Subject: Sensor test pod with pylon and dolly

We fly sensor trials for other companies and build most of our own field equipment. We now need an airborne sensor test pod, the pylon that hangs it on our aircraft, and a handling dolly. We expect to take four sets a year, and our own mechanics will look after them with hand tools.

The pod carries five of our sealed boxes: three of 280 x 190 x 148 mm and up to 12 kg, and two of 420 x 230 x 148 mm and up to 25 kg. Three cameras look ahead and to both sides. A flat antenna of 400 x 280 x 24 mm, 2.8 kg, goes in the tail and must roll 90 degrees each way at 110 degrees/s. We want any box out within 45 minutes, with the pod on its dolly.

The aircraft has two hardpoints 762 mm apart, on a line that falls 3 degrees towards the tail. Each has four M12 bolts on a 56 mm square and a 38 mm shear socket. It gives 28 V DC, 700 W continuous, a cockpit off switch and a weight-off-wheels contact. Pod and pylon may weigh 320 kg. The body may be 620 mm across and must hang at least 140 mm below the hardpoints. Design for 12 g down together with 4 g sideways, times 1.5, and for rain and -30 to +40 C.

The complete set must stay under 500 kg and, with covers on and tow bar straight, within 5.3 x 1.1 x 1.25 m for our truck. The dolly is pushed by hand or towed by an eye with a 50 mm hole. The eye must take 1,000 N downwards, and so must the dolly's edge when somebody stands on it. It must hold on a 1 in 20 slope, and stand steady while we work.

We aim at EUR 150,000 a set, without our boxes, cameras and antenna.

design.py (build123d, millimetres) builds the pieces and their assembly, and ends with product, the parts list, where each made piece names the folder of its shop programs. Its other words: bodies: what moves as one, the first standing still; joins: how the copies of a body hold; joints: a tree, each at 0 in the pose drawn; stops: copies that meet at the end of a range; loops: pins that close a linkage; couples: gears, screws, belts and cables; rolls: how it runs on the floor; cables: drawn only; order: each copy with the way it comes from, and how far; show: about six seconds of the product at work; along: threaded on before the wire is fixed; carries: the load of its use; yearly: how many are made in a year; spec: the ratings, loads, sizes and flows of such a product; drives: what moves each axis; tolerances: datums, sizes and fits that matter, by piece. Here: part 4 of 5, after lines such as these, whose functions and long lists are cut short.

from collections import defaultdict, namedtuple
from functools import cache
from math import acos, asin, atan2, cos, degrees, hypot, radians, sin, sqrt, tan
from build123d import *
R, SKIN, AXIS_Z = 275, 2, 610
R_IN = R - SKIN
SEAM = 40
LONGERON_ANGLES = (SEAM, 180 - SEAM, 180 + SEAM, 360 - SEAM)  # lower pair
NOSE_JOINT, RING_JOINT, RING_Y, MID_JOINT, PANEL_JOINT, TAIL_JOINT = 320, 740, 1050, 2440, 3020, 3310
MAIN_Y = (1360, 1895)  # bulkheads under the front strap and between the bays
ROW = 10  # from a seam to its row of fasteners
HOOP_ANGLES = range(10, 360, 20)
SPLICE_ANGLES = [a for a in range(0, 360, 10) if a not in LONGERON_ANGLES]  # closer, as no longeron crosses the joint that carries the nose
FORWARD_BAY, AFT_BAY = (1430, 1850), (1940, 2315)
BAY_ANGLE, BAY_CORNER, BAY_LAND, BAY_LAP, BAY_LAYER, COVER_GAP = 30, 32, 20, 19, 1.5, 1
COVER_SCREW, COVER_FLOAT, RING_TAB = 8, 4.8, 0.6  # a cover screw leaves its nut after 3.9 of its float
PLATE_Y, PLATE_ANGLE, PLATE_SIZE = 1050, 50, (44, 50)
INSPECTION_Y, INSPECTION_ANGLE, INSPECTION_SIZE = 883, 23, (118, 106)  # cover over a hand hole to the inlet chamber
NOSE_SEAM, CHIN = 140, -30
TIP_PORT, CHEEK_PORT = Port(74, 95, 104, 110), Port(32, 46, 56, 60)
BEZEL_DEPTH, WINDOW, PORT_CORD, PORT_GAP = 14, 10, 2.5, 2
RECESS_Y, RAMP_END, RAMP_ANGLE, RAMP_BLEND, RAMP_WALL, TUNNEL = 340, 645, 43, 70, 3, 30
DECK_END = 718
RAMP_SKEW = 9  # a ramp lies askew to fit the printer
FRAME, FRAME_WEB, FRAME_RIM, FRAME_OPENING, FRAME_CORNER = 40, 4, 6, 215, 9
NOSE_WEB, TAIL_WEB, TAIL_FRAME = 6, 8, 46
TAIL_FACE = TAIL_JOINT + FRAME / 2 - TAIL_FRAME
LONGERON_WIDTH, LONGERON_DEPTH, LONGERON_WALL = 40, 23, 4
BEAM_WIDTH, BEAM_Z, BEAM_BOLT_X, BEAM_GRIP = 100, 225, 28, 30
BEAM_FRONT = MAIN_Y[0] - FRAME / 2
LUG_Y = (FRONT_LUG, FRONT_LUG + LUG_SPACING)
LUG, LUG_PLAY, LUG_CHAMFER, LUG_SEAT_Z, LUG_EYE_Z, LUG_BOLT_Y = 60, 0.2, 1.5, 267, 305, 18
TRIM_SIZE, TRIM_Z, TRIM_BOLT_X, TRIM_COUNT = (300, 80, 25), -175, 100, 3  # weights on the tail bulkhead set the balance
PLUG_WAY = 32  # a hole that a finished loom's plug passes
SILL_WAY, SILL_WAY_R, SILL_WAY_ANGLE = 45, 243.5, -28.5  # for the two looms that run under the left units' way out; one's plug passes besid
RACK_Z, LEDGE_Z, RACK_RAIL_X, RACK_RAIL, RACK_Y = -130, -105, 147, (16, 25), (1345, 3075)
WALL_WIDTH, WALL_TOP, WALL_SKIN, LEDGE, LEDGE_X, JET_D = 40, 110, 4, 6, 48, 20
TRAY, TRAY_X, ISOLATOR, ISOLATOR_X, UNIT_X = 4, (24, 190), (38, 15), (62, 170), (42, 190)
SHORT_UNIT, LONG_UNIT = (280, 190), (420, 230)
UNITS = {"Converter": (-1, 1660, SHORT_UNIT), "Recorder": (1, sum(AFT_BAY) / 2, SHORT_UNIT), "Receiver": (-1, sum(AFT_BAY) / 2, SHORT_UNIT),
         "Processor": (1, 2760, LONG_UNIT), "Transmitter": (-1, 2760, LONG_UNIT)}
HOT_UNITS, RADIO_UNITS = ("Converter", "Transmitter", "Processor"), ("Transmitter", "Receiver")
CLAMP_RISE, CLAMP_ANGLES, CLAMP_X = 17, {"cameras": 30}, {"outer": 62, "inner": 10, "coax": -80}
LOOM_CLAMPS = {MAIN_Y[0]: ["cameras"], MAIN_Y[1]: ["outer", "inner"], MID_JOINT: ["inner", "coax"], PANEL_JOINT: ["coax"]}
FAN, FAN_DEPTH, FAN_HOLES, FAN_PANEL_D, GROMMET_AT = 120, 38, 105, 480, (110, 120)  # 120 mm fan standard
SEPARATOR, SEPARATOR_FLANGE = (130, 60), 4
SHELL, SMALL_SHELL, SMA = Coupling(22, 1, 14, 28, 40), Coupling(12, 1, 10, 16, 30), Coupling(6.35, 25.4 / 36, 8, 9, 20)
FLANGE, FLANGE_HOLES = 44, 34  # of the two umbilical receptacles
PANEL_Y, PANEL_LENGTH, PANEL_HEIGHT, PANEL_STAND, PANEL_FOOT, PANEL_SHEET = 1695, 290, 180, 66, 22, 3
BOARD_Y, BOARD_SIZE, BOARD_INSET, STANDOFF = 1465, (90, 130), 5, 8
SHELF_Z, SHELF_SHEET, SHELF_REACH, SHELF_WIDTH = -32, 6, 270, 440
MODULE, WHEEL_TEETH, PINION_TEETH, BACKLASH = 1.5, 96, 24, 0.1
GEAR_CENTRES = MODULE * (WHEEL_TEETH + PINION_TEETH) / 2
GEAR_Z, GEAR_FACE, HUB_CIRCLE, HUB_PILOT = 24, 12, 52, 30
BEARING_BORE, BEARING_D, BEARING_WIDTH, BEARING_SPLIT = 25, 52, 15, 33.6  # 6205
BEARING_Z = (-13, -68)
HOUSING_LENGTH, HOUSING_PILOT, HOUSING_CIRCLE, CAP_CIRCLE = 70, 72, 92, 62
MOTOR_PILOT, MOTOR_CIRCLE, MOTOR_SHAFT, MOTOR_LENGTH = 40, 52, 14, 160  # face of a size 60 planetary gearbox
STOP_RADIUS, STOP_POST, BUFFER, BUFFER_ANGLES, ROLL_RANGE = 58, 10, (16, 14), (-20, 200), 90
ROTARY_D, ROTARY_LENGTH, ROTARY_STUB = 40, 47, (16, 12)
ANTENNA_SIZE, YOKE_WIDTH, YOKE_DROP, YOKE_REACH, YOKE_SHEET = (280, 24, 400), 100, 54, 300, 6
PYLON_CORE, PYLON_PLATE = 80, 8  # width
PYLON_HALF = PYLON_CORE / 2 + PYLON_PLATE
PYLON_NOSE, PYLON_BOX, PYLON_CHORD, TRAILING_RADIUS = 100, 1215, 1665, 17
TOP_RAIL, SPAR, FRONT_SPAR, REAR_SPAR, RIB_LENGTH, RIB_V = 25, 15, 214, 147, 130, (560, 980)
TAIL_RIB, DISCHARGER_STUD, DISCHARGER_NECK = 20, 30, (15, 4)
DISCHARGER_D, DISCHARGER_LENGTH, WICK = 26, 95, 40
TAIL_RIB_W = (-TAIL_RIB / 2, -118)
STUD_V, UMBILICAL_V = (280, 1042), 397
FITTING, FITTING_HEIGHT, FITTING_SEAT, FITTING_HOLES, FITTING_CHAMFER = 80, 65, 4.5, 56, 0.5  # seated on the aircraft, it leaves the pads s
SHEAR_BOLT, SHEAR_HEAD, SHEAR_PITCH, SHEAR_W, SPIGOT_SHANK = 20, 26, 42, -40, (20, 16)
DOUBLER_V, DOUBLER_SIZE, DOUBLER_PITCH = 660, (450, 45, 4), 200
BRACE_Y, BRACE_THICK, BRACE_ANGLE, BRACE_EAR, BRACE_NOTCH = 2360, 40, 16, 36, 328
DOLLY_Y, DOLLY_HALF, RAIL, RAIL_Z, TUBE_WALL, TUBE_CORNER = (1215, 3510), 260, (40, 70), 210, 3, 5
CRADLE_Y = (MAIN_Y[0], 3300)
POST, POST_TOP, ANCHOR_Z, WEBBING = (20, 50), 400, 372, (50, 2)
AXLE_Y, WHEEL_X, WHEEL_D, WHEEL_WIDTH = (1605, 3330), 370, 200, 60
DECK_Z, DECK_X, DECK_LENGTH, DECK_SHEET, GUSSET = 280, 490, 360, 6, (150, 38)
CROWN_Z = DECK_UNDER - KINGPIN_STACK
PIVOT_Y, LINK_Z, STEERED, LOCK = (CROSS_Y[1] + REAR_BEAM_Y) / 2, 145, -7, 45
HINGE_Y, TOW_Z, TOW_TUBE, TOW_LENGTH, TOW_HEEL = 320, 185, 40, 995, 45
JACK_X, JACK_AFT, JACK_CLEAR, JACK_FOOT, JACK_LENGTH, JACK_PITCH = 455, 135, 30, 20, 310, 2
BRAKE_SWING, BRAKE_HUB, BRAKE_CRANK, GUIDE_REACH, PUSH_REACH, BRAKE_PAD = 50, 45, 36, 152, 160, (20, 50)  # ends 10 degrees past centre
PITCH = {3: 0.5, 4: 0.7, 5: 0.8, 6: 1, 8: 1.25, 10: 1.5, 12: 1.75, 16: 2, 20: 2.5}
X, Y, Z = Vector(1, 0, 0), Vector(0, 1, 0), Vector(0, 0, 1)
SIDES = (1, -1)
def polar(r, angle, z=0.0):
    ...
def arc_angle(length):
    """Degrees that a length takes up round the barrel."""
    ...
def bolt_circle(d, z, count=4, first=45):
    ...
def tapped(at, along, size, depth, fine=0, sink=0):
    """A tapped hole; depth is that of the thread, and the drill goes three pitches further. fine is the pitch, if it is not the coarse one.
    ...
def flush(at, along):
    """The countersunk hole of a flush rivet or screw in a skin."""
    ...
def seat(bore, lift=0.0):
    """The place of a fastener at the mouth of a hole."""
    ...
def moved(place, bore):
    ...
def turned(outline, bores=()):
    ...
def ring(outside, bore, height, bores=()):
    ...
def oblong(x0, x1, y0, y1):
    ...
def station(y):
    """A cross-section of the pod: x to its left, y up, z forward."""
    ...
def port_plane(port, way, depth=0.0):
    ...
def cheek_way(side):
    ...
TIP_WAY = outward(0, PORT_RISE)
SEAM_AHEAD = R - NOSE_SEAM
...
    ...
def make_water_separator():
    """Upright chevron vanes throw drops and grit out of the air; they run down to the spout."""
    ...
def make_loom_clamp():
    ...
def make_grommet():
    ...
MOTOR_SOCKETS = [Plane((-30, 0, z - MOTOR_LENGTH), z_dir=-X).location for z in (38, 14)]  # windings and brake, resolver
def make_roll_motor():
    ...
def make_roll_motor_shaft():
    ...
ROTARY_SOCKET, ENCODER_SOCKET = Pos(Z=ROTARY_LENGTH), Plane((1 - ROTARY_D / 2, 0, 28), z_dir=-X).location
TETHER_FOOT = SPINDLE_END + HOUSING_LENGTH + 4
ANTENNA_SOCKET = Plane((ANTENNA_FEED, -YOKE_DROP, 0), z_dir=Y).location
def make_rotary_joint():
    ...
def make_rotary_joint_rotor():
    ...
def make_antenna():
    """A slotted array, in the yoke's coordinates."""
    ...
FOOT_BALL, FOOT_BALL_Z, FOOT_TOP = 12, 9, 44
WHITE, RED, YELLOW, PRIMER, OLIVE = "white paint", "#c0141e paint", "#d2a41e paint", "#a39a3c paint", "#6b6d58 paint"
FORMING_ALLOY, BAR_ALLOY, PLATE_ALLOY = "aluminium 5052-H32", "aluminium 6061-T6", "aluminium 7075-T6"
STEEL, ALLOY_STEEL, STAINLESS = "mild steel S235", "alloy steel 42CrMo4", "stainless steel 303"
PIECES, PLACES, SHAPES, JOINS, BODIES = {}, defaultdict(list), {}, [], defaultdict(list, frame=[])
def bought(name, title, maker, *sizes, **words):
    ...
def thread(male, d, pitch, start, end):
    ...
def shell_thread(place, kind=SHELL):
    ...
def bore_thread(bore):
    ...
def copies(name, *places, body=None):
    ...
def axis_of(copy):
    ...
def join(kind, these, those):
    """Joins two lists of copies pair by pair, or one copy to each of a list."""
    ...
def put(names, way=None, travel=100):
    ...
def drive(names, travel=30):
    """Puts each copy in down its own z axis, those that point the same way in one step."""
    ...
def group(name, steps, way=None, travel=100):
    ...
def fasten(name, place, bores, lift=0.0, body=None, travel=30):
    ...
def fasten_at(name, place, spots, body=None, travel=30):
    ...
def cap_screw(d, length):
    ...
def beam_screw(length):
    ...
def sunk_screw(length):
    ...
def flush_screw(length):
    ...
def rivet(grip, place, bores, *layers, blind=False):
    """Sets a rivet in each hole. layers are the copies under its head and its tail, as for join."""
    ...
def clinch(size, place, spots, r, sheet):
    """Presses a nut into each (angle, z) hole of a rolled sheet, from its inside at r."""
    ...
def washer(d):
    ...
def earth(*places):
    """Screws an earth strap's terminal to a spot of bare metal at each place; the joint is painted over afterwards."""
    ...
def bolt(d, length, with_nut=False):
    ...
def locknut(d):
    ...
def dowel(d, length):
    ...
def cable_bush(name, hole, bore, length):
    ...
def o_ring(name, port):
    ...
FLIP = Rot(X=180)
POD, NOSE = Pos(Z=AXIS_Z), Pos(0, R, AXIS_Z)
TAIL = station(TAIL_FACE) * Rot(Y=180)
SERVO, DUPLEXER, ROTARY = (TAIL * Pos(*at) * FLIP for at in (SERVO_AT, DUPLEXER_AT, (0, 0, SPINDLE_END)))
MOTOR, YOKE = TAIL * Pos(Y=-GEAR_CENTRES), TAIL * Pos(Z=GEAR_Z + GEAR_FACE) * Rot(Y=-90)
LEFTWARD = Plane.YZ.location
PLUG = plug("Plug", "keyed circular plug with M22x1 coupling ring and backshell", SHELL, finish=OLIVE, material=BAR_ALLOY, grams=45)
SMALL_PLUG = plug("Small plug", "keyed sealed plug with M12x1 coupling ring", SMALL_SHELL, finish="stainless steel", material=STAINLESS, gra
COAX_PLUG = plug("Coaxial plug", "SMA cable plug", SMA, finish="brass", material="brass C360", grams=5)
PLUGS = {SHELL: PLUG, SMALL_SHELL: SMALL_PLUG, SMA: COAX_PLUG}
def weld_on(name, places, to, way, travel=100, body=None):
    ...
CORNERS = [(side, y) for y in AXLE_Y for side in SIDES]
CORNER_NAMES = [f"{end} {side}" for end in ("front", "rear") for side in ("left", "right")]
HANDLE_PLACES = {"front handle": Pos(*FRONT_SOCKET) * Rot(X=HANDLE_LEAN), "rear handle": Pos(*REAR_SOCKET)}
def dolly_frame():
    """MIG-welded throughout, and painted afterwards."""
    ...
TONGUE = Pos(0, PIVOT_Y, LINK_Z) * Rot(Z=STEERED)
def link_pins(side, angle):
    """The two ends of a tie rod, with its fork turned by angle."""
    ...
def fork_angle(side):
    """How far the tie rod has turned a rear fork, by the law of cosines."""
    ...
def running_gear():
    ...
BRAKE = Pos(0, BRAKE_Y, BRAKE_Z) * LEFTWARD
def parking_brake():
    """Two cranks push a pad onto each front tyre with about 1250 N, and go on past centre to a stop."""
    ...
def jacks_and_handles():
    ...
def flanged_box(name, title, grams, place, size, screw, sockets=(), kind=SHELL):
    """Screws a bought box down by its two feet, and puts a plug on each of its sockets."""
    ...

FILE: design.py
def antenna_drive():
    """Built on the tail bulkhead at the bench."""
    gearmotor = "brushless servo gearmotor 28 V 100 W, 10.5 N m at 75 rpm from its 40:1 planetary gearbox, with key, resolver and power-off brake"
    bought("Roll motor", gearmotor, make_roll_motor, finish="black paint", material=BAR_ALLOY, grams=1900,
           threads=[*(thread(False, 5, 0.8, at, at - Z * 10) for at in bolt_circle(MOTOR_CIRCLE, 0)), *(shell_thread(place, SMALL_SHELL) for place in MOTOR_SOCKETS)])
    bought("Roll motor shaft", gearmotor, make_roll_motor_shaft, finish="steel", material=ALLOY_STEEL, grams=70)
    bought("Bearing outer ring", "BEARING 6205", turned, oblong(BEARING_SPLIT / 2, BEARING_D / 2, 0, BEARING_WIDTH))
    bought("Bearing inner ring", "BEARING 6205", turned, oblong(BEARING_BORE / 2, BEARING_SPLIT / 2, 0, BEARING_WIDTH))
    bought("Preload wave washer", "bearing preload wave washer 51 x 43, 250 N at 2 mm", ring, 51.5, 43, 2, material="spring steel", finish="steel", grams=4)
    bought("Spindle locknut", "self-locking bearing nut M25x1.5", make_nut, BEARING_BORE, 32, 8, material="steel C45", finish="zinc steel", threads=[thread(False, 25, 1.5, 0, 8)])
    bought("Stop buffer", "rubber sleeve 10 x 16 x 14", ring, BUFFER[0], STOP_POST - 0.4, BUFFER[1], material="rubber", finish="black rubber")
    bought("Pinion set screw, thread lock", "ISO4026 M4x6", turned, oblong(0, 2, -6, 0))
    bought("Antenna", "slotted array antenna 400 x 280", make_antenna, finish="aluminium", material=BAR_ALLOY, grams=2800,
           threads=[*(thread(False, 6, 1, b.at + b.along * YOKE_SHEET, b.at + b.along * (YOKE_SHEET + 12)) for b in ANTENNA_SCREWS), shell_thread(ANTENNA_SOCKET, SMA)])
    joint_unit = "coaxial rotary joint with 14-bit absolute encoder, spring tether and pigtail"
    bought("Rotary joint", joint_unit, make_rotary_joint, finish="aluminium", material=BAR_ALLOY, grams=180,
           threads=[shell_thread(ROTARY_SOCKET, SMA), shell_thread(ENCODER_SOCKET, SMALL_SHELL)])
    bought("Rotary joint rotor, thread lock", joint_unit, make_rotary_joint_rotor, finish="stainless steel", material=STAINLESS, grams=50,
           threads=[thread(True, ROTARY_STUB[0], PITCH[ROTARY_STUB[0]], 0, -ROTARY_STUB[1])])
    housing, spindle = copies("Spindle housing", TAIL), copies("Spindle", TAIL, body="antenna")
    cartridge = put(housing) + put(spindle, Y, 120)
    for z in BEARING_Z:
        inner = copies("Bearing inner ring", TAIL * Pos(Z=z), body="antenna")
        join("press", inner, spindle)
        cartridge += put(inner + copies("Bearing outer ring", TAIL * Pos(Z=z)), -Y)
        if z == BEARING_Z[0]:
            cartridge += put(copies("Bearing spacer", TAIL * Pos(Z=z - SPACER_LENGTH), body="antenna"), -Y)
    cap = TAIL * Pos(Z=-HOUSING_LENGTH) * FLIP
    cartridge += [*put(copies("Spindle locknut", TAIL * Pos(Z=BEARING_Z[1]) * FLIP, body="antenna"), -Y), *put(copies("Preload wave washer", cap * FLIP), -Y),
                  *put(copies("Bearing cap", cap), -Y), *fasten_at(cap_screw(4, 10), cap, bolt_circle(CAP_CIRCLE, 4, 2, 135)),
                  *put(copies("Rotary joint", ROTARY) + copies("Rotary joint rotor, thread lock", ROTARY, body="antenna"), -Y),
                  *fasten_at(cap_screw(4, 12), ROTARY, bolt_circle(CAP_CIRCLE, TETHER_FOOT + 2, 2))]
    wheel, stop_pin = copies("Gear wheel", TAIL * Pos(Z=GEAR_Z), body="antenna"), copies(dowel(8, 24), TAIL * Pos(0, STOP_RADIUS, GEAR_Z + GEAR_FACE - 24), body="antenna")
    key = copies(dowel(6, 20), TAIL * Pos(DOWEL_AT) * Pos(Z=-10), body="antenna")
    join("press", stop_pin + key, wheel + spindle)
    stops = [TAIL * Pos(polar(STOP_RADIUS, a)) for a in BUFFER_ANGLES]
    posts, buffers = copies(dowel(STOP_POST, TAIL_WEB + BUFFER[1]), *stops), copies("Stop buffer", *(stop * Pos(Z=TAIL_WEB) for stop in stops))
    join("press", posts, ["Tail bulkhead-1"])
    join("press", buffers, posts)
    pinion = MOTOR * Rot(Z=180 / PINION_TEETH)
    yoke = copies("Antenna yoke", YOKE, body="antenna")
    gussets = weld_on("Yoke gusset", [YOKE * Pos(Z=side * 38 - 2) for side in SIDES], [yoke], Y + Z, body="antenna")[1]
    bush = copies(cable_bush("Feed bush", FEED_HOLE, 10, YOKE_SHEET), YOKE * seat(FEED_HOLES[0]), body="antenna")
    join("press", bush, yoke)
    geared_motor = [*put(copies("Roll motor", MOTOR) + copies("Roll motor shaft", pinion, body="pinion")), *put(copies("Pinion", pinion * Pos(Z=GEAR_Z), body="pinion"), Y),
                    *fasten("Pinion set screw, thread lock", pinion * Pos(Z=GEAR_Z), PINION_BORES, body="pinion")]
    servo = "servo drive 28 V 10 A with Ethernet, resolver and absolute encoder inputs, brake output and safe torque off"
    stack = TRIM_COUNT * TRIM_SIZE[2]
    return [*put(copies("Tail bulkhead", TAIL)), *group("spindle cartridge", cartridge, -Y), *fasten(cap_screw(6, 16), TAIL, HOUSING_SCREWS),
            *group("roll motor", geared_motor, -Y), *fasten(cap_screw(5, 16), TAIL, MOTOR_SCREWS),
            *(step for k in range(TRIM_COUNT) for step in put(copies("Trim weight", TAIL * Pos(0, TRIM_Z, -(k + 1) * TRIM_SIZE[2])), -Y)),
            *fasten(bolt(10, stack + 25, with_nut=True), TAIL, TRIM_BOLTS, travel=100),
            *drive(copies(locknut(10), *(TAIL * seat(bore, -TAIL_WEB - stack) * FLIP for bore in TRIM_BOLTS))),
            *put(posts, Y), *put(buffers, Y), *put(key, Y),
            *group("gear wheel", put(wheel) + put(stop_pin, Y), Y), *group("antenna yoke", put(yoke) + gussets + drive(bush, 15), Y),
            *fasten(cap_screw(6, 30), YOKE, YOKE_HUB_SCREWS, body="antenna", travel=40), *put(copies("Antenna", YOKE, body="antenna"), -Z, 250),
            *fasten(cap_screw(6, 16), YOKE, ANTENNA_SCREWS, body="antenna"), *drive(copies(COAX_PLUG, YOKE * ANTENNA_SOCKET, body="antenna")),
            *flanged_box("Servo drive", servo, 400, SERVO, SERVO_SIZE, 10, SERVO_SOCKETS),
            *flanged_box("Duplexer", "ferrite circulator with receiver limiter, three SMA ports", 250, DUPLEXER, DUPLEXER_SIZE, 10, DUPLEXER_SOCKETS, SMA),
            *drive(copies(SMALL_PLUG, *(MOTOR * place for place in MOTOR_SOCKETS), ROTARY * ENCODER_SOCKET) + copies(COAX_PLUG, ROTARY * ROTARY_SOCKET))]


def on_wall(y, z, out=0.0):
    return Pos(WALL_WIDTH / 2 + out, y, AXIS_Z + z) * LEFTWARD


SWITCH = on_wall(*SWITCH_AT) * Rot(Z=90)


def wall_electrics():
    bought("Standoff", "hexagon standoff M3 x 8, male and female", make_stud_part, 5.5, STANDOFF, 3, 5, 6, material=STAINLESS, finish="stainless steel",
           threads=[thread(True, 3, 0.5, 0, -5), thread(False, 3, 0.5, STANDOFF, 2)])
    bought("Branch breaker block", "sealed distribution block 28 V with seven push-pull branch breakers (2 to 10 A) and return bar", make_breaker_block,
           finish="black plastic", material="PBT-GF30 V0", grams=260, threads=[bore_thread(tapped((x, 0, 0), -Z, 4, 9)) for x in BUS_SCREWS])
    bought("Breaker nut", "panel nut M12x1", make_nut, 12, 16, 3, finish="stainless steel", material=STAINLESS, threads=[thread(False, 12, 1, 0, 3)])
    bought("Receptacle", "keyed jam-nut receptacle with wire seal, M22x1 coupling, 40 A", make_receptacle, finish=OLIVE, material=BAR_ALLOY, grams=30,
           threads=[thread(True, 20, 1.5, 0, -14), shell_thread(Location())])
    bought("Receptacle nut", "jam nut M20x1.5", make_nut, 20, 27, 6, finish=OLIVE, material=BAR_ALLOY, threads=[thread(False, 20, 1.5, 0, 6)])
    board, back = on_wall(BOARD_Y, 0), PANEL_STAND - PANEL_SHEET
    steps = [*fasten_at("Standoff", board, BOARD_HOLES), *put(copies("Control board", board * Pos(Z=STANDOFF)), X),
             *fasten_at(cap_screw(3, 6), board * Pos(Z=STANDOFF + 1.6), BOARD_HOLES),
             *flanged_box("Main contactor", "sealed contactor 28 V 50 A, coil 140 ohm", 180, on_wall(*CONTACTOR_AT) * Rot(Z=90), CONTACTOR_SIZE, 8),
             *flanged_box("Data switch", "sealed gigabit Ethernet switch 28 V 6 W, seven ports", 200, SWITCH, SWITCH_SIZE, 8, SWITCH_SOCKETS, SMALL_SHELL)]
    fronts = [on_wall(*at, PANEL_STAND) for at in RECEPTACLES]
    panel = [*put(copies("Connector panel", on_wall(PANEL_Y, 0) * Rot(X=90))), *put(copies("Receptacle", *fronts), X),
             *put(copies("Receptacle nut", *(front * Pos(Z=-PANEL_SHEET) * FLIP for front in fronts)), -X),
             *put(copies("Branch breaker block", on_wall(*BUS_AT, back)), -X), *fasten_at(cap_screw(4, 10), on_wall(*BUS_AT, PANEL_STAND), [(x, 0) for x in BUS_SCREWS])]
    for name, amperes, at in (("Main breaker", 30, BREAKER_AT), ("Board breaker", 3, BOARD_BREAKER_AT)):
        bought(name, f"sealed push-pull circuit breaker 28 V {amperes} A", make_breaker, finish="black plastic", material="bakelite", grams=30, threads=[thread(True, 12, 1, 0, 10)])
        panel += put(copies(name, on_wall(*at, back)), -X) + put(copies("Breaker nut", on_wall(*at, PANEL_STAND)), X)
    return [*steps, *group("connector panel", panel, X), *drive(copies(cap_screw(4, 8), *(on_wall(*at, PANEL_SHEET) for at in PANEL_FOOT_SCREWS))), *drive(copies(PLUG, *fronts))]


def unit_place(name):
    side, y, _ = UNITS[name]
    return POD * Pos(side * UNIT_MIDDLE, y, UNIT_BASE)


def terminal(place, bore, way):
    """The place of a ring terminal on a tapped hole, with its barrel pointing along way."""
    hole = moved(place, bore)
    return Plane(hole.at, way, -hole.along).location


RACK = station(RACK_Y[1])
LUG_PLACES = [POD * Pos(0, y, LUG_SEAT_Z + LUG / 2) * LEFTWARD for y in LUG_Y]
PYLON_PLATES = {side: PYLON * Pos(X=PYLON_CORE / 2 if side > 0 else -PYLON_HALF) * LEFTWARD for side in SIDES}
POD_RECEPTACLE, PYLON_RECEPTACLE = POD * Pos(0, UMBILICAL_Y, LUG_SEAT_Z), PYLON * Pos(Y=UMBILICAL_V)
# The two ends of each earth strap.
EARTHS = {**{name: (unit_place(name) * unit_studs(name)["earth"], terminal(RACK, WALL_EARTHS[name], Z)) for name in UNITS},
          "rack": (terminal(RACK, RACK_EARTH, Z), terminal(station(BEARER_Y[-1]), FRAME_EARTH, -Z)),
          "pylon": (terminal(LUG_PLACES[1], LUG_EARTH, Z), terminal(PYLON_PLATES[1], PYLON_EARTH, -Y))}


def equipment():
    """Each unit slides in on its tray from its own side, through a bay or in place of an access panel."""
    bought("Isolator", "fail-safe snubbed cup isolator 38 x 15, M6 stud and socket, 7 kg, 40 g crash", make_isolator, finish="zinc steel", material=STEEL, grams=60,
           threads=[thread(True, 6, 1, 0, -10), thread(False, 6, 1, ISOLATOR[1], ISOLATOR[1] - 8)])
    sensors = {use: bought(name, f"{title}, with a sealed two-pin plug", make_stud_part, *SENSOR, 4, 5, finish="aluminium", material=BAR_ALLOY, grams=6, threads=[thread(True, 4, 0.7, 0, -5)])
               for use, name, title in (("cut-out", "Thermal cut-out", "stud thermostat, opens at 85 C, 28 V 2 A"), ("probe", "Temperature probe", "stud thermistor NTC 10k"))}
    ratings = {"Converter": (750, 12), "Recorder": (40, 11), "Receiver": (60, 12), "Processor": (150, 24), "Transmitter": (230, 25)}  # watts, kilograms
    steps = []
    for name, (side, y, size) in UNITS.items():
        feet, studs, coax = [Vector(x - UNIT_MIDDLE, along) for x, along in isolator_spots(size)], unit_studs(name), [unit_coax(name)] * (name in RADIO_UNITS)
        bought(name, f"sealed airborne {name.lower()} unit 28 V {ratings[name][0]} W", make_unit, name, finish="dark grey paint", material=BAR_ALLOY, grams=1000 * ratings[name][1],
               threads=[shell_thread(unit_socket(size)), *(shell_thread(socket, SMA) for socket in coax), *(bore_thread(bore) for bore in unit_bores(name))])
        place, shelf = unit_place(name), POD * Pos(0, y, LEDGE_Z) * Rot(Z=90 - 90 * side)
        loaded = [*put(copies(name, place)), *fasten_at("Isolator", place * FLIP, feet), *put(copies("Short tray" if size == SHORT_UNIT else "Long tray", shelf), -Z),
                  *fasten_at(cap_screw(6, 10), place * FLIP * Pos(Z=ISOLATOR[1] + TRAY), feet),
                  *drive([copy for use in sensors if use in studs for copy in copies(sensors[use], place * studs[use])])]
        steps += [{"group": name, "steps": loaded}, {"put": ["@" + name], "path": [[0, 0, 9], [300 * side, 0, 0]]},
                  *fasten_at(cap_screw(5, 10), shelf, [(x, end, TRAY) for x in TRAY_SCREW_X for end in tray_ends(size)]), *earth(*EARTHS[name])]
        for kind, socket in zip((SHELL, SMA), (place * socket for socket in (unit_socket(size), *coax))):  # in by the same opening, and round the unit's end
            end = Plane(socket).z_dir
            way = (end * (kind.height - 2), X * (side * (UNIT_X[1] + 20) - socket.position.X), end * -60, X * side * 200)
            steps.append({"put": copies(PLUGS[kind], socket), "path": [[round(v) for v in move] for move in way]})
    return steps


def ring_with_nuts(name, y, angles, row):
    frame = copies(name, station(y + RING_ROW))
    return put(frame) + clinch(4, station(y + RING_ROW), [(a, row) for a in angles if a in RIGHT_ANGLES], R_IN - SKIN, frame)


def fan_unit():
    bought("Fan", "sealed tube-axial fan 120 x 38, 28 V 14 W", make_fan, finish="black plastic", material="PBT-GF30 V0", grams=330)
    bought("Water separator", "vane water and grit separator for a 120 mm fan", make_water_separator, finish="aluminium", material=FORMING_ALLOY, grams=250)
    bought("Grommet", f"split rubber grommet 18 x {PLUG_WAY}", make_grommet, finish="black rubber", material="rubber EPDM")
    place = station(FAN_PANEL_Y)
    built = [*put(copies("Fan panel", place)), *put(copies("Grommet", *(place * Pos(*at) for at in (GROMMET_AT, FAN_LEAD_AT))), Y), *put(copies("Fan", place * Pos(Z=SKIN)), -Y),
             *put(copies("Water separator", place * Pos(Z=SKIN + FAN_DEPTH)), -Y), *put(copies("Air duct", place), Y),
             *fasten_at(cap_screw(4, 60), place * Pos(Z=SKIN + FAN_DEPTH + SEPARATOR_FLANGE), FAN_SCREWS, travel=70),
             *fasten_at(locknut(4), place * FLIP * Pos(Z=5), FAN_SCREWS, travel=12)]
    baffles = copies("Air baffle", *(station(RING_Y + RING_ROW + BAFFLE) * Rot(Z=angle - 90) for angle in LONGERON_ANGLES))
    join("glue", baffles, ["Ring frame-1"])
    return [*ring_with_nuts("Ring frame", RING_Y, HOOP_ANGLES, RING_ROW), *put(baffles, Y), *group("fan panel", built, Y),
            *drive(rivet(4, place, FAN_PANEL_RIVETS, ["Fan panel-1"], ["Ring frame-1"]))]


def airframe():
    """Bulkheads, beam, rack and longerons, set up in a jig."""
    beam_place = POD * Pos(0, BEAM_FRONT, BEAM_Z) * Rot(Z=90)
    frames, backing = copies("Main bulkhead", *(station(y) for y in BEARER_Y)), station(BRACE_Y + BRACE_THICK / 2)
    bushes = copies(cable_bush("Sill bush", SILL_WAY, SILL_WAY - 4, FRAME), *(station(y) * Pos(SILL_WAY_AT) * FLIP for y in BEARER_Y[1:]))
    join("press", bushes, frames[1:])
    bearers = [Plane((0, y, AXIS_Z + RACK_Z), Y, -X).location for y in BEARER_Y]
    steps = [*put(copies("Top beam", beam_place)), *put(copies("Suspension lug", *LUG_PLACES), Z), *fasten(beam_screw(60), beam_place, BEAM_LUG_SCREWS, travel=70),
             *put(copies("Brace backing", backing), -Z), *fasten(beam_screw(60), backing, BRACE_BACKING_BORES, travel=70),
             *put(frames, -Z), *fasten_at(beam_screw(50), beam_place * Pos(Z=BEAM_GRIP), BEAM_BOLTS, travel=80), *drive(bushes, 50), *put(copies("Rack bearer", *bearers), Y)]
    steps += drive(copies(cap_screw(6, 16), *(place * seat(bore) for place in bearers for bore in BEARER_FRAME_SCREWS)))
    wall, cap = copies("Cooling wall", RACK), copies("Wall cap", RACK * Pos(Z=-SKIN))
    join("glue", cap, wall)
    bought("Loom clamp", "cable tie mount on an M4 stud, with its tie", make_loom_clamp, material="PA6", finish="black plastic", grams=4, threads=[thread(True, 4, 0.7, 0, -5)])
    clamps = [station(y + FRAME / 2) * Plane(seat(CLAMP_TAPS[name], 0.05).position, Z, -CLAMP_TAPS[name].along).location for y, names in LOOM_CLAMPS.items() for name in names]
    steps += [*put(wall + copies("Rack rail", *(RACK * Pos(side * RACK_RAIL_X, RACK_Z + RACK_RAIL[1] / 2) for side in SIDES)), Y, 1800), *put(cap, Y),
              *drive(copies(cap_screw(5, 10), *(place * seat(bore) for place in bearers for bore in BEARER_RACK_SCREWS))),
              *drive(copies("Loom clamp", *clamps), 10), *wall_electrics(), *earth(*EARTHS["rack"]),
              *group("antenna drive", antenna_drive(), Y, 250), *fasten(cap_screw(8, 25), TAIL, BEAM_END_SCREWS, travel=60)]
    for angle in LONGERON_ANGLES:
        place = station(TAIL_FACE - 1) * Rot(Z=angle - 90)
        rail = copies("Left longeron" if angle in LEFT_SEAMS else "Right longeron", place)
        steps += group(f"longeron at {angle}", put(rail) + clinch(4, place, LONGERON_NUTS, R_IN - LONGERON_WALL, rail), off_barrel(angle))
    return [*steps, *group("fan frame", fan_unit(), -Y, 700), *group("splice ring", ring_with_nuts("Splice ring", RING_JOINT, SPLICE_ANGLES, RING_ROW - ROW), -Y)]


def off_barrel(angle):
    return Vector(cos(radians(angle)), 0, sin(radians(angle)))


def barrel_holes(spots):
    return [flush(off_barrel(a) * R + Y * y, -off_barrel(a)) for a, y in spots]


LAID = {"Left ramp-1": Skin(CHIN, SEAM, RAMP_END, RING_JOINT), "Right ramp-1": Skin(180 - SEAM, 180 - CHIN, RAMP_END, RING_JOINT)}


def lay_skin(name, skin, turn=0):
    laid = copies(name, station(skin.aft) * Rot(Z=turn))
    LAID[laid[0]] = skin._replace(first=skin.first + turn, last=skin.last + turn)
    return put(laid, off_barrel((skin.first + skin.last) / 2 + turn), 150)


def rivet_skins(grip, spots, inner, **words):
    outer = [next(copy for copy, skin in LAID.items() if on_skin(skin, [spot])) for spot in spots]
    return rivet(grip, POD, barrel_holes(spots), outer, inner, **words)


def rivet_rows(*rows, **words):
    """Rows are (grip, the copy under the skin, stations, first angle, last angle)."""
    return drive([copy for grip, inner, stations, first, last in rows
                  for copy in rivet_skins(grip, [(a, y) for a, y in BARREL_RIVETS if y in stations and first <= a < last], [inner], **words)], 20)


def screw_skins(*names):
    laid = [skin for copy, skin in LAID.items() if copy.startswith(names)]
    return drive([copy for length, spots in ((8, BARREL_SCREWS), (6, PANEL_SCREWS))
                  for copy in copies(flush_screw(length), *(POD * seat(bore) for bore in barrel_holes([spot for spot in spots if any(on_skin(skin, [spot]) for skin in laid)])))])


def side_skin(name, skin, turn):
    """A mid side skin with its two bays, built at the bench."""
    steps, out = lay_skin(name, skin), off_barrel(turn)
    for which, bay in (("Forward", FORWARD_BAY), ("Aft", AFT_BAY)):
        place = station(sum(bay) / 2) * Rot(Z=turn)
        filler, land, seal = (copies(f"{which} {layer}", place) for layer in ("packer", "surround", "gasket"))
        join("glue", seal, land)
        steps += [*put(filler, -out), *group(f"{which} surround of the {name}".lower(), put(land) + clinch(5, place, cover_spots(bay), SURROUND_R - BAY_LAYER, land), -out),
                  *put(seal, out), *drive(rivet_skins(5, [(turn + a, sum(bay) / 2 - z) for a, z in bay_rivet_spots(bay)], land), 20)]
    return steps


def fixed_skins():
    """The solid rivets are bucked through the open right side; the decks' rows, which lie in closed wedges, take blind ones. Seams are laid in sealant."""
    left = side_skin("Bay skin", BAY_SKIN, 0) + clinch(4, station(INSPECTION_Y), INSPECTION_SCREWS, R_IN, ["Bay skin-1"])
    roof, floor = station(DECK_END), station(DECK_END) * Rot(Z=180)
    ramps = copies("Left ramp", station(RING_JOINT) * Rot(Y=RAMP_SKEW)) + copies("Right ramp", station(RING_JOINT) * Rot(Y=-RAMP_SKEW))
    decks = copies("Recess floor", floor), copies("Recess roof", roof)
    through_decks = [copy for seam, deck in zip((CHIN, SEAM), decks) for side, ramp in zip(SIDES, ramps)
                     for copy in rivet(5, station(RING_JOINT), ramp_rivets(side, seam), [ramp], deck)]
    recess = [*put(decks[0]), *put(ramps, Z), *put(decks[1], Z), *drive(through_decks)]
    nose_frame = copies("Nose bulkhead", station(RECESS_Y))
    bush = copies(cable_bush("Nose bush", NOSE_CABLE_HOLE[2], 20, NOSE_WEB), station(RECESS_Y) * Pos(*NOSE_CABLE_HOLE[:2], NOSE_WEB))
    join("press", bush, nose_frame)
    plate_on = copies("Data plate", station(PLATE_Y) * Rot(Z=PLATE_ANGLE))
    join("glue", plate_on, ["Mid top skin-1"])
    return [*lay_skin("Mid top skin", MID_TOP_SKIN), *lay_skin("Mid belly skin", MID_BELLY_SKIN), *group("bay skin", left, X, 150),
            *lay_skin("Aft top skin", AFT_TOP_SKIN), *lay_skin("Aft belly skin", AFT_BELLY_SKIN),
            *group("recesses", recess, -Y), *lay_skin("Forward top skin", FORWARD_TOP_SKIN), *lay_skin("Forward belly skin", FORWARD_BELLY_SKIN),
            *put(nose_frame, -Y), *put(bush, -Y), *screw_skins(*LAID),
            *rivet_rows((4, "Splice ring-1", (RING_JOINT - ROW, RING_JOINT + ROW), 0, 360), (4, "Ring frame-1", [RING_Y], 0, 360),
                        (6, "Left longeron-1", MID_SEAM_Y, 0, 180), (6, "Left longeron-2", MID_SEAM_Y, 180, 360)),
            *rivet_rows((4, "Recess roof-1", DECK_RIVET_Y, 0, 180), (4, "Recess floor-1", DECK_RIVET_Y, 180, 360), blind=True), *put(plate_on, off_barrel(PLATE_ANGLE))]


COVER_FASTENER = f"captive flush panel fastener M5, grooved, {COVER_FLOAT} of float"


def shut_cover(name, bay):
    """A cover on its right-hand bay. Its screws hang back in their rings until it is seated, and are then run in one by one."""
    bought("Cover fastener", COVER_FASTENER, make_captive_screw, material=STAINLESS, finish="stainless steel", threads=[thread(True, 5, PITCH[5], -SKIN, -COVER_SCREW)])
    bought("Cover fastener ring", "tabbed retaining ring for a grooved M5 panel fastener", make_captive_ring, material="stainless spring steel 301", finish="stainless steel")
    place = station(sum(bay) / 2) * Rot(Z=180)
    screws, rings = (copies(part, *(place * seat(bore) for bore in cover_bores(bay))) for part in ("Cover fastener", "Cover fastener ring"))
    join("snap", screws, rings)
    ringed = put(copies(name, place)) + [{**step, "from": [-v for v in step["from"]]} for step in drive(rings)]
    return group(f"right {name.lower()}", ringed, -X) + drive(screws)


def service_skins():
    """The screwed panels, with the units that go in behind them."""
    steps = [*group("right skin", side_skin("Right skin", RIGHT_SKIN, 180), -X, 150), *screw_skins("Right skin"), *equipment(),
             *(step for turn in (0, 180) for name, skin in (("Aft side skin", AFT_SIDE_SKIN), ("Access panel", ACCESS_PANEL)) for step in lay_skin(name, skin, turn)),
             *screw_skins("Aft side skin", "Access panel"),
             *put(copies("Inspection cover", station(INSPECTION_Y)), off_barrel(INSPECTION_ANGLE)), *fasten(flush_screw(8), station(INSPECTION_Y), INSPECTION_BORES)]
    return steps + shut_cover("Forward cover", FORWARD_BAY) + shut_cover("Aft cover", AFT_BAY)

def nose_and_tail():
    web = station(RECESS_Y - NOSE_WEB - SHELF_SHEET)
    steps = put(copies("Camera shelf", NOSE * SHELF_PLACE), -Y) + fasten_at(cap_screw(6, 12), web, SHELF_SCREWS)
    bought("Camera", "rugged Ethernet video camera 28 V 5 W with loop-through port", make_camera, finish="black paint", material=BAR_ALLOY, grams=650, threads=[shell_thread(CAMERA_SOCKET)])
    for place in CAMERA_PLACES:
        steps += [*put(copies("Camera", NOSE * place), Z), *fasten_at(cap_screw(5, 10), NOSE * place * Pos(Z=5), CAMERA_FEET), *drive(copies(PLUG, NOSE * place * CAMERA_SOCKET))]
    shell = [*put(copies("Nose chin", NOSE)), *put(copies("Nose front", NOSE), -Y), *put(copies("Nose cap", NOSE), Y, 300)]
    laps = [(CAP_RIVETS, ["Nose cap-1"]), (CHIN_RIVETS, ["Nose chin-1"])]
    for side, name, place in zip(SIDES, ("Left cheek", "Right cheek"), STRAP_PLACES):
        strap = copies("Nose strap", NOSE * place)
        laps.append(([bore for bore in SEAM_RIVETS if bore.at.X * side > 0], strap))
        shell += put(strap, -X * side, 60) + put(copies(name, NOSE), X * side)
    for bores, inner in laps:
        outer = ["Nose front-1" if bore.at.Y < -SEAM_AHEAD else "Left cheek-1" if bore.at.X > 0 else "Right cheek-1" for bore in bores]
        shell += drive(rivet(4, NOSE, bores, outer, inner))
    shell += drive(rivet(SKIN, NOSE, TOOLING_RIVETS, ["Nose cap-1"]))
    for size, port, way, panel in (("Tip", TIP_PORT, TIP_WAY, "Nose front-1"),
                                   ("Cheek", CHEEK_PORT, cheek_way(1), "Left cheek-1"), ("Cheek", CHEEK_PORT, cheek_way(-1), "Right cheek-1")):
        place, seal = NOSE * port_plane(port, way).location, o_ring(f"{size} window seal", port)
        pane = bought(f"{size} window", f"coated optical window {port.clear + 7} x {WINDOW}", make_window, port, material="glass", finish="#0b0e14 plastic")
        bezel = copies(f"{size} bezel", place)
        join("glue", bezel, [panel])  # bedded in sealant
        shell += put(bezel, way, 40)
        for name, z in ((seal, -1 - PORT_GAP / 2), (pane, -1 - PORT_GAP - WINDOW), (seal, -1 - 1.5 * PORT_GAP - WINDOW), (f"{size} retainer", 0)):
            shell += put(copies(name, place * Pos(Z=z)), -way, 40)
    radome = station(TAIL_JOINT) * Rot(Y=180)
    bed = copies(bought("Radome bed", "form-in-place polysulphide sealant, 65 ml", make_radome_bed, material="rubber", finish="grey rubber"), radome)
    join("glue", bed, ["Tail bulkhead-1"])  # the radome's cuff is waxed and goes on while it is wet
    return [*steps, *group("nose", shell, -Y, 350), *fasten(flush_screw(8), NOSE, NOSE_SCREWS), {"put": bed, "in_place": "poured"},
            *put(copies("Tail radome", radome), Y, 550), *fasten(flush_screw(12), radome, RADOME_BORES)]


def flange_receptacle(place):
    """It goes in with its finished cable, plug first, and four screws set its key."""
    name = bought("Flange receptacle", "keyed square-flange receptacle with wire seal, M22x1 coupling, 40 A", make_flange_receptacle, finish=OLIVE, material=BAR_ALLOY, grams=35,
                  threads=[shell_thread(Location())])
    return drive(copies(name, place)) + fasten_at(cap_screw(4, 10), place, square(FLANGE_HOLES, 3))


def shear_bolts(spots):
    """A bolt through both side plates at each (v, w): its head is flush on the left, and its plain shank fills every bore."""
    name = bought("Shear bolt", f"close-tolerance countersunk shear bolt {SHEAR_BOLT} f7, grip {SHEAR_GRIP}, M16 end, 1100 MPa", make_shear_bolt, material=ALLOY_STEEL, finish="zinc steel",
                  threads=[thread(True, 16, PITCH[16], -SHEAR_GRIP, -SHEAR_LENGTH)])
    backs = [PYLON_PLATES[-1] * Pos(*spot) * FLIP for spot in spots]
    return [*fasten_at(name, PYLON_PLATES[1] * Pos(Z=PYLON_PLATE), spots, travel=130), *drive(copies(washer(16), *backs)),
            *drive(copies(locknut(16), *(back * Pos(Z=WASHERS[16][2]) for back in backs)))]


def pylon():
    """Built at the bench, and hung on the aircraft as one piece."""
    bought("Brace screw", "thrust screw M16 12.9 zinc flake, with swivel pad 32", make_thrust_screw, material=ALLOY_STEEL, finish="zinc flake steel", threads=[thread(True, 16, PITCH[16], 10, 50)])
    bought("Brace locknut", "ISO4035 M16", make_nut, 16, 24, 8)
    bought("Dust cap", "protective cap for an M22x1 coupling", make_dust_cap, finish=OLIVE, material=BAR_ALLOY, threads=[thread(False, SHELL.d, SHELL.pitch, 4, SHELL.height)])
    bought("Discharger stud, thread lock", f"ISO4026 M8x{DISCHARGER_STUD}", turned, oblong(0, 4, -DISCHARGER_STUD, 0))
    bought("Static discharger", "static wick, 100 megohm with carbon fibre tip, self-locking M5 stud", make_static_discharger, material="PA6-GF30", finish="black plastic", grams=8,
           threads=[thread(True, 5, PITCH[5], 0, -8)])
    brace, rear_spar, tail = station(BRACE_Y + BRACE_THICK / 2), PYLON * Pos(0, PYLON_BOX - SPAR / 2, -REAR_SPAR), PYLON * Pos(Y=PYLON_BOX)
    up, aft, spike = Plane(PYLON).z_dir, Plane(PYLON).y_dir, tail * Plane((0, TAIL_RIB_END, TAIL_RIB_W[0]), z_dir=Y).location
    braced = put(copies("Sway brace", brace))
    for bore in BRACE_SCREWS:
        screw = copies("Brace screw", brace * seat(bore, R - BRACE_R[1]))
        braced += put(screw, -axis_of(screw[0]), 50) + fasten("Brace locknut", brace, [bore])
    leading = [*put(copies("Front spar", PYLON * FRONT_SPAR_PLACE)), *put(copies("Leading fairing", PYLON), -Y),
               *fasten(bought("Fairing screw", "TAPPING 4.8x25", make_tapping_screw), PYLON * FRONT_SPAR_PLACE, FAIRING_SCREWS)]
    trailing = [*put(copies("Rear spar", rear_spar)), *put(copies("Tail rib", *(tail * Pos(Z=w - TAIL_RIB / 2) for w in TAIL_RIB_W)), aft),
                *fasten(sunk_screw(25), rear_spar, TAIL_RIB_SCREWS), *put(copies("Trailing fairing", tail), aft, 500), *fasten(flush_screw(8), tail, TRAILING_SCREWS),
                *(step for name, z in (("Discharger stud, thread lock", DISCHARGER_STUD / 2), ("Discharger base", 0), ("Static discharger", DISCHARGER_LENGTH))
                  for step in fasten_at(name, spike, [(0, 0, z)]))]
    rails = [rail for name in ("Front top rail", "Top rail", "Aft top rail") for rail in copies(name, PYLON)]
    fittings, spigots = (copies(name, *(PYLON * Pos(0, v, z) for v in STUD_V)) for name, z in (("Pylon fitting", 0), ("Shear spigot", FITTING_SEAT)))
    join("press", spigots, fittings)
    steps = [*put(copies("Left pylon plate", PYLON_PLATES[1])), *put(copies("Pylon rib", *(PYLON * Pos(0, v, -TOP_RAIL - RIB_LENGTH) for v in RIB_V)), -X),
             *put(rails, -X), *put(fittings, -X), *put(spigots, up), *put(copies("Right pylon plate", PYLON_PLATES[-1]), -X), *group("sway brace", braced, -Z, 150),
             *shear_bolts(PYLON_BOLTS), *group("leading edge", leading, -Y, 300), *group("trailing edge", trailing, Y, 200)]
    for side, place in PYLON_PLATES.items():
        doubler = PYLON * Pos(side * PYLON_HALF, DOUBLER_V) * Rot(Z=90 - 90 * side) * LEFTWARD
        steps += [*fasten(sunk_screw(20), place, pylon_plate_bores(side)[:len(PLATE_SCREWS)]),
                  *put(copies("Pylon doubler", doubler), X * side), *fasten(sunk_screw(25), doubler, DOUBLER_BORES)]
    pads = [pad for which in ("Front", "Mid", "Aft") for pad in copies(f"{which} pylon pad", PYLON)]
    join("glue", pads, rails)
    return [*steps, *put(pads, up), *flange_receptacle(PYLON_RECEPTACLE), *drive(copies("Dust cap", PYLON_RECEPTACLE))]


def hanging():
    """Pod and finished pylon are joined from outside by two cross bolts; the jumper's plug and the earth strap are reached through the hatch."""
    hatch = PYLON_PLATES[-1] * HATCH_PLACE
    return [*flange_receptacle(POD_RECEPTACLE), *earth(EARTHS["pylon"][0]), *group("pylon", pylon(), Z), *shear_bolts(LUG_BOLTS), *earth(EARTHS["pylon"][1]),
            {"put": copies(PLUG, POD_RECEPTACLE), "path": [[0, 0, 55], [-100, 0, 0]]}, *drive(copies("Pylon hatch", hatch)), *fasten(flush_screw(10), hatch, HATCH_BORES)]


def straps():
    steps = []
    # The pod's weight rests on the two cradle pads, and the straps only hold it down there
    join("tie", ["Front strap-1", "Rear strap-1"], ["Mid top skin-1", "Aft side skin-1"])
    for which, y, over_pylon in (("Front", CRADLE_Y[0], False), ("Rear", CRADLE_Y[1], True)):
        title = f"polyester lashing strap 50 mm with cam buckle, {'long' if over_pylon else 'short'}"
        strap = bought(f"{which} strap", title, make_strap, over_pylon, material="fabric", finish="#b3a58c fabric")
        steps.append({"put": copies(strap, station(y)), "in_place": "wound"})
        for side in SIDES:
            anchor = Pos(0, y, ANCHOR_Z) * Rot(Z=90 - 90 * side) * LEFTWARD * Pos(Z=POST_FACE + WEBBING[1])
            steps += drive(copies("Strap keeper", anchor)) + fasten_at(bolt(10, 20), anchor, [(0, 0, 5)])
    return steps


COVER_RESTS = {"forward cover": (DECK_X, 1680, 14), "aft cover": (DOLLY_HALF, 2240, 31)}


def leaning(x, y, lean):
    half = BAY_ANGLE - arc_angle(COVER_GAP)
    corners = [polar(r, lean + side * half) for r in (R, R_IN) for side in SIDES]
    return Pos(x - min(p.X for p in corners), y, -min(p.Y for p in corners)) * Plane.XZ.location * Rot(Z=lean)


def covers():
    screw = bought("Undone cover fastener", f"{COVER_FASTENER}, with its ring", make_undone_screw, material=STAINLESS, finish="stainless steel", set=True)
    steps = []
    for (body, rest), bay in zip(COVER_RESTS.items(), (FORWARD_BAY, AFT_BAY)):
        place = leaning(*rest)
        steps += group(body, put(copies(body.capitalize(), place, body=body)) + fasten(screw, place, cover_bores(bay), body=body), X, 200)
    return steps


ORDER = [*dolly_frame(), *jacks_and_handles(), *running_gear(), *parking_brake(),
         *group("pod", airframe() + fixed_skins() + service_skins() + nose_and_tail() + hanging(), Z, 400), *straps(), *covers()]


# ================================================================ electrics
# Rail 28 V DC, 25 A, from the aircraft: pylon receptacle, jumper, pod receptacle, umbilical, the panel's upper aft receptacle, main breaker 30 A, contactor, converter.
# Rail 28 V DC regulated, 750 W, from the converter, back along the same loom to the branch breaker block; its loads take 600 W.
# Branches of 10 A, each a screened loom with feed, return and Ethernet pairs: recorder, receiver, processor, transmitter, servo drive, cameras. Data switch: 2 A.
# Data: behind the panel a lead takes each branch's pairs, and the umbilical's, to the data switch. The processor commands transmitter and servo drive,
# and the recorder stores what receiver and cameras send; the cameras are chained within their loom.
# Radio: transmitter, duplexer, rotary joint, antenna; echoes leave the duplexer's third port for the receiver.
# Rail 28 V, 1 A, from behind the main breaker through the board breaker, 3 A: control board, which makes 5 V, 30 mA for its controller and serial link.
# Roll motor (3.6 A, 8 A peak) with its brake, its resolver, and the absolute encoder on the spindle: servo drive, by a lead each.
# Fan (0.5 A) and contactor coil (0.2 A): low-side outputs of the control board. Temperature probe, on the transmitter's case: its analogue input.
# Stop circuit: the cockpit switch (through the umbilical) and the cut-outs on the cases of converter, transmitter and processor lie in series with the contactor's coil.
# Ground inhibit: the aircraft's weight-off-wheels contact (through the umbilical) feeds the transmitter's enable input, so that it can't radiate on the ground.
# Earth: a braid from each unit to the cooling wall, from the wall to a bulkhead, and from the rear lug to the pylon, whose fittings seat bare on the aircraft.
def cable(d, finish, *points):
    """Points are (x, station, height above the pod's axis, direction), with the body after them if it moves."""
    return {"d": d, "finish": finish, "through": [[(*body, "frame")[0], [x, y, AXIS_Z + z], list(Vector(way).normalized())] for x, y, z, way, *body in points]}


def out_of(place, reach=SHELL.length):
    """The point where a lead leaves the plug or sensor that stands on place."""
    return *((place * Pos(Z=reach)).position - Z * AXIS_Z), Plane(place).z_dir


def into(place, reach=SHELL.length):
    *at, way = out_of(place, reach)
    return *at, -way


WALL_FACE = WALL_WIDTH / 2
PANEL_FRONT, PANEL_BACK = WALL_FACE + PANEL_STAND + SHELL.length, WALL_FACE + PANEL_STAND - 14
TERMINAL_X, ON_WALL = 56, WALL_TOP + 2  # where the breakers' leads run; the thin leads are bonded along the cooling wall's top
SILL_LANES = {"processor": 8, "servo": -9.5}


def loom(k, *points, d=19, off=(0, 0)):
    return cable(d, "white plastic", (PANEL_FRONT, RECEPTACLES[k][0] + off[0], RECEPTACLES[k][1] + off[1], X), *points)


def unit_plug(name):
    return into(unit_place(name) * unit_socket(UNITS[name][2]))


def clamped(name, y, way=Y):
    at = seat(CLAMP_TAPS[name], CLAMP_RISE).position
    return at.X, y, at.Y, way


def along_sill(name, y):
    at = polar(SILL_WAY_R + SILL_LANES[name], SILL_WAY_ANGLE)
    return at.X, y, at.Y, Y


def beside(points, off, way=X):
    """The points of a lead that lies off a bundle's middle; the bundle turns by right angles."""
    for *at, heading in points:
        if heading != way:
            off, way = off.rotate(Axis((0, 0, 0), way.cross(heading)), 90), heading
        yield *(Vector(at) + off), heading


def camera_loom(place, off):
    """One of three leads that run side by side from the panel, through the fan panel and between the ramps, to a camera."""
    end = (Pos(Y=R) * place * CAMERA_SOCKET * Pos(Z=SHELL.length)).position
    trunk = [(200, 1622, -15, -Z), (195, 1545, -88, -Y), (190, 1460, 0, Z), clamped("cameras", MAIN_Y[0], -Y), (GROMMET_AT[0], 1120, GROMMET_AT[1], -Y),
             (GROMMET_AT[0], 1030, GROMMET_AT[1], -Y), (0, 560, NOSE_CABLE_HOLE[1], -Y), (0, 320, NOSE_CABLE_HOLE[1], -Y), (0, 275, 90, Z)]
    way = (end - Vector(0, R, end.Z)).normalized()
    return loom(0, *beside(trunk, Vector(0, *off)), (*(end - way * 60 + Z * 55), way), (*end, -Z), d=7, off=off)


def coax(*points):
    return cable(5, "#b5703a plastic", *points)


def tail_of(k, along=0, outward=0, way=-X):
    """A contact on the back of a panel receptacle; outward is away from the panel's middle."""
    y, z = RECEPTACLES[k]
    return PANEL_BACK, y + along, z + (outward if z > 0 else -outward), way


def bus_terminal(along, up, x=TERMINAL_X):
    return x, BUS_AT[0] + along, up * BUS_SIZE[1] / 2, -Z * up


def branch_wire(k, along, height=0, d=4):
    """From a receptacle to its terminal on the breaker block; a long one runs at a height of its own."""
    y, z = RECEPTACLES[k]
    up = 1 if z > 0 else -1
    run = [(TERMINAL_X - d, BUS_AT[0] + along - 6 * d, up * height, (0, 1, -0.3 * up))] if height else []
    return cable(d, "white plastic", tail_of(k, outward=-5), *run, bus_terminal(along, up))


def data_lead(k, port, height):
    y, z = RECEPTACLES[k]
    end = into(SWITCH * SWITCH_SOCKETS[port], SMALL_SHELL.length)
    return cable(3, "blue plastic", tail_of(k, outward=5), (44, (y + end[1]) / 2, height if z > 0 else -height, (-20, end[1] - y, 0)), end)


def board_lead(socket, *points, off=(0, 0)):
    u, v = BOARD_PLUGS[socket]
    return cable(3, "grey plastic", (WALL_FACE + STANDOFF + 1.6, BOARD_Y + u + off[0], v + off[1], X), *points)


def sensor(name, use="cut-out", inboard=0):
    """The place of one of a sensor's two pins."""
    return unit_place(name) * Pos(X=-UNITS[name][0] * inboard) * unit_studs(name)[use] * Pos(Z=SENSOR[1])


def earth_strap(name, *points):
    first, last = (end * Plane((TERMINAL_REACH, 0, 2.5), z_dir=X).location for end in EARTHS[name])
    return cable(4, "zinc steel", out_of(first, 0), *points, into(last, 0))


CABLES = [
    # umbilical and the pylon's jumper
    loom(3, (192, 1800, 116, Z), (130, 1800, 176, -X), clamped("outer", MAIN_Y[1] - 27), clamped("outer", MAIN_Y[1]), clamped("inner", MID_JOINT),
         (0, UMBILICAL_Y - 66, 165, Y), (0, UMBILICAL_Y, BEAM_Z + 6, Z), out_of(POD_RECEPTACLE, -14), d=16),
    cable(16, "white plastic", out_of(POD_RECEPTACLE), out_of(PYLON_RECEPTACLE, -14)),
    # the branches; those that run aft on the left pass under the units' way out
    loom(4, (228, 1560, 35, Z), (140, 1500, 162, (-1, -0.3, 0)), (0, 1450, 162, (-1, -0.3, 0)), (-114, 1410, 72, -Z), unit_plug("Converter")),
    loom(2, (190, 1795, 28, Y), (154, 1871, 16, (-0.85, 1, -0.28)), unit_plug("Recorder")),
    loom(5, (225, 1690, 35, Z), (130, 1697, 148, -X), (0, 1700, 148, (-1, 0.4, 0)), (-100, 1790, 140, (-0.3, 1, -0.4)), (-118, 1860, 62, (0, 0.7, -1)), unit_plug("Receiver")),
    loom(6, (214, 1815, -104, (0.2, 1, -0.35)), *(along_sill("processor", y) for y in (BEARER_Y[1], AFT_BAY[1] - 45)),
         (219, 2350, -88, (-0.3, 1, 0.7)), unit_plug("Processor")),
    loom(1, (192, 1652, 120, Z), (126, 1652, 186, -X), (20, 1760, 176, Y), clamped("inner", MAIN_Y[1]), (-28, 2200, 150, Y),
         (-85, 2345, 132, (-0.4, 1, -0.4)), (-115, 2420, 62, (-0.1, 0.7, -1)), unit_plug("Transmitter")),
    loom(7, *(along_sill("servo", y) for y in BEARER_Y[1:]), into(SERVO * SERVO_SOCKETS[0]), d=14),
    *(camera_loom(place, off) for place, off in zip(CAMERA_PLACES, ((4.4, 0), (-2.2, 3.8), (-2.2, -3.8)))),
    # motor with brake, resolver, encoder
    *(cable(d, "black rubber", out_of(SERVO * socket), *via, into(end, SMALL_SHELL.length)) for d, socket, via, end in zip(
        (8, 6, 5), SERVO_SOCKETS[1:], ([(115, 3168, -55, (-0.5, -0.2, -1))], [(140, 3138, -20, (-0.5, 0, -1))], []),
        (*(MOTOR * place for place in MOTOR_SOCKETS), ROTARY * ENCODER_SOCKET))),
    # transmitter and receiver to the duplexer, duplexer to the rotary joint, and its pigtail through the hollow spindle
    coax(out_of(unit_place("Transmitter") * unit_coax("Transmitter"), SMA.length), into(DUPLEXER * DUPLEXER_SOCKETS[0], SMA.length)),
    coax(out_of(unit_place("Receiver") * unit_coax("Receiver"), SMA.length), (-150, 2345, 115, (0.4, 0.4, 1)), clamped("coax", MID_JOINT - 20), clamped("coax", PANEL_JOINT + 20),
         into(DUPLEXER * DUPLEXER_SOCKETS[1], SMA.length)),
    coax(out_of(DUPLEXER * DUPLEXER_SOCKETS[2], SMA.length), (-45, 3095, 0, X), into(ROTARY * ROTARY_SOCKET, SMA.length)),
    coax((*into(ROTARY, -ROTARY_STUB[1]), "antenna"), (0, YOKE.position.Y + ANTENNA_FEED - 40, 0, Y, "antenna"), (*into(YOKE * ANTENNA_SOCKET, SMA.length), "antenna")),
    # behind the panel: feed to the main breaker, on to the board breaker, the contactor and the converter, and the return
    cable(4, "red plastic", tail_of(3, 5), (56, 1808, 74, Z), (58, 1786, 92, -Y), (58, 1630, 92, -Y), (64, 1608, 66, -Z), (66, BREAKER_AT[0], 10, -Z)),
    cable(4, "red plastic", (TERMINAL_X, BREAKER_AT[0] - 10, 0, -Y), (TERMINAL_X, BOARD_BREAKER_AT[0] + 10, 0, -Y)),
    cable(4, "red plastic", (TERMINAL_X, BREAKER_AT[0] + 10, 0, Y), (TERMINAL_X, CONTACTOR_AT[0] - CONTACTOR_SIZE[1] / 2, 0, Y)),
    cable(4, "red plastic", (36, CONTACTOR_AT[0] - 8, -20, -Z), (40, 1608, -54, (0.3, -1, -0.5)), tail_of(4, outward=5, way=X)),
    cable(4, "black plastic", tail_of(3, outward=-5), (54, 1812, 38, (0, 0.7, -1)), bus_terminal(BUS_SCREWS[1] - 5, 1)),
    # the converter's output to the breaker block, the branches, and the data switch's feed and leads
    branch_wire(4, BUS_SCREWS[0], 42, d=5), branch_wire(0, BUS_BUTTONS[0], 35), branch_wire(1, BUS_BUTTONS[1], 40), branch_wire(2, BUS_BUTTONS[2]),
    branch_wire(5, BUS_BUTTONS[3], 35), branch_wire(6, BUS_BUTTONS[4], 40), branch_wire(7, BUS_BUTTONS[5]),
    cable(3, "white plastic", out_of(SWITCH * SWITCH_SOCKETS[7], SMALL_SHELL.length), (40, 1804, -64, (0.5, 1, 0)), bus_terminal(BUS_BUTTONS[6], -1)),
    *(data_lead(*way) for way in ((0, 0, 74), (1, 1, 84), (2, 2, 66), (3, 3, 62), (5, 4, 70), (6, 5, 62), (7, 6, 72))),
    # the ground inhibit, from the umbilical's receptacle to the transmitter's
    cable(2, "grey plastic", tail_of(3, -5), (50, *RECEPTACLES[2], -Y), tail_of(1, 5, way=X)),
    # the control board's feed and return, then its twin leads
    board_lead("supply", (62, 1495, 82, (0, 0.4, 1)), (62, 1535, 104, Y), (66, 1566, 76, -Z), (68, BOARD_BREAKER_AT[0], 10, -Z), off=(-1.5, 0)),
    board_lead("supply", (54, 1500, 80, (0, 0.5, 1)), (54, 1535, 98, Y), (68, 1650, 100, Y), (68, 1680, 70, -Z), bus_terminal(BUS_SCREWS[0] + 3, 1, 68), off=(1.5, 0)),
    board_lead("coil", (46, 1508, 50, Z), (46, 1540, 110, Y), (32, 1575, 70, (0, 0.3, -1)), (32, 1610, 42, Y), (32, CONTACTOR_AT[0] - 6, 20, -Z)),
    board_lead("link", (72, 1503, 30, Z), (72, 1545, 118, Y), (50, 1780, 118, Y), (46, 1818, 78, -Z), tail_of(3, way=X)),
    board_lead("probe", (62, 1450, -20, Z), (58, 1436, 90, Z), (30, 1440, ON_WALL + 6, -X), (0, 1480, ON_WALL, Y), (0, 2960, ON_WALL, Y), (-40, 3012, 104, (-1, 0, -0.8)),
               into(sensor("Transmitter", "probe"), 0)),
    # the fan's feed and return
    *(board_lead("fan", (70, 1390, 10 + off, -Y), *((FAN_LEAD_AT[0], y, FAN_LEAD_AT[1] + off, -Y) for y in (1110, 1070)), (FAN / 2, 1052, off - 45, -X), off=(0, off))
      for off in (-1.5, 1.5)),
    # the stop circuit's loop, from the board through the three cut-outs and back
    board_lead("stop", (46, 1436, 85, Z), (24, 1428, ON_WALL + 4, -X), (-8, 1470, ON_WALL, Y), (-8, 1790, ON_WALL, Y), (-42, 1835, 104, (-1, 0, -0.8)),
               into(sensor("Converter", inboard=3), 0), off=(-1.5, 0)),
    cable(3, "grey plastic", out_of(sensor("Converter", inboard=-3), 0), (-40, 1890, ON_WALL, (1, 1, 0.3)), (-8, 1960, ON_WALL, Y), (-8, 2960, ON_WALL, Y), (-44, 3000, ON_WALL + 2, -X),
          into(sensor("Transmitter", inboard=3), 0)),
    cable(3, "grey plastic", out_of(sensor("Transmitter", inboard=-3), 0), (0, 3030, ON_WALL, X), into(sensor("Processor", inboard=-3), 0)),
    board_lead("stop", (50, 1452, 85, Z), (28, 1458, ON_WALL + 4, -X), (8, 1490, ON_WALL, Y), (8, 2960, ON_WALL, Y), (44, 3000, ON_WALL + 2, X),
               into(sensor("Processor", inboard=3), 0), off=(1.5, 0)),
    # earth straps
    *(earth_strap(name, (side * 47, y + size[0] / 2 + 12, -18, (-side, 0.4, 0))) for name, (side, y, size) in UNITS.items()),
    earth_strap("rack"), earth_strap("pylon", (16, 2570, 344, (1, 1, 0))),
]


# ================================================================ joints
def hinge(name, on, at, axis, **words):
    return {"name": name, "type": "hinge", "on": on, "moves": words.pop("moves", name), "at": list(at), "axis": list(axis), **words}


TOW_LIFT = degrees(asin((TOW_Z - LINK_Z) / hypot(TOW_HEEL, TOW_TUBE / 2)) - atan2(TOW_TUBE / 2, TOW_HEEL))
JACK_TURNS = 360 * JACK_CLEAR / JACK_PITCH
JOINTS = [
    hinge("antenna roll", "frame", TAIL.position, Y, moves="antenna", range=[-ROLL_RANGE, ROLL_RANGE]),
    hinge("pinion", "frame", TAIL.position - Z * GEAR_CENTRES, Y),
    hinge("steering", "frame", TONGUE.position, Z, moves="tongue", range=[-LOCK - STEERED, LOCK - STEERED]),
    hinge("tow bar", "tongue", (TONGUE * Pos(0, HINGE_Y, TOW_Z - LINK_Z)).position, polar(1, STEERED), range=[0, TOW_LIFT], holds_by="hand"),
    hinge("brake", "frame", BRAKE.position, X, range=[0, BRAKE_SWING], holds_by=["Brake disc spring-1", "Brake lug-1"]),
    *(hinge(f"{corner} push bar", "brake", (BRAKE * Pos(CRANK_PIN + Z * side * WHEEL_X)).position, X) for side, corner in zip(SIDES, CORNER_NAMES)),
    *(hinge(f"{corner} fork", "frame", (side * WHEEL_X, AXLE_Y[1], CROWN_Z), Z) for side, corner in zip(SIDES, CORNER_NAMES[2:])),
    *(hinge(f"{corner} tie rod", "tongue", link_pins(side, 0)[0], Z) for side, corner in zip(SIDES, CORNER_NAMES[2:])),
    *(hinge(f"{corner} wheel", f"{corner} fork" if y == AXLE_Y[1] else "frame", (side * WHEEL_X, y, WHEEL_D / 2), polar(1, fork_angle(side) * (y == AXLE_Y[1])))
      for (side, y), corner in zip(CORNERS, CORNER_NAMES)),
    # A jack's range is listed to the floor; it runs on for 24 mm, lifting its corner, until the handwheel meets the nut
    *(hinge(f"{corner} jack", "frame", (side * JACK_X, y + JACK_AFT, DECK_Z), -Z, type="screw", pitch=JACK_PITCH, range=[0, JACK_TURNS])
      for (side, y), corner in zip(CORNERS, CORNER_NAMES)),
    *(hinge(f"{corner} foot", f"{corner} jack", (side * JACK_X, y + JACK_AFT, JACK_CLEAR + FOOT_BALL_Z), Z) for (side, y), corner in zip(CORNERS, CORNER_NAMES)),
    *(hinge(body, "frame", place.position, Plane(place).z_dir, type="slide", range=[0, 100], loose=True) for body, place in HANDLE_PLACES.items()),
    # A cover has no guide: it is carried to its bay by hand and screwed on
    *(hinge(body, "frame", (x, y, 0), (X + Z).normalized(), type="slide", range=[0, 400], loose=True) for body, (x, y, _) in COVER_RESTS.items()),
]


def placed(name, piece=None):
    """Every copy of a made piece, or of a bought one, at its place."""
    if piece is None:
        maker, sizes = SHAPES[name]
        piece = maker(*sizes)
    return [place * piece for place in PLACES[name]]
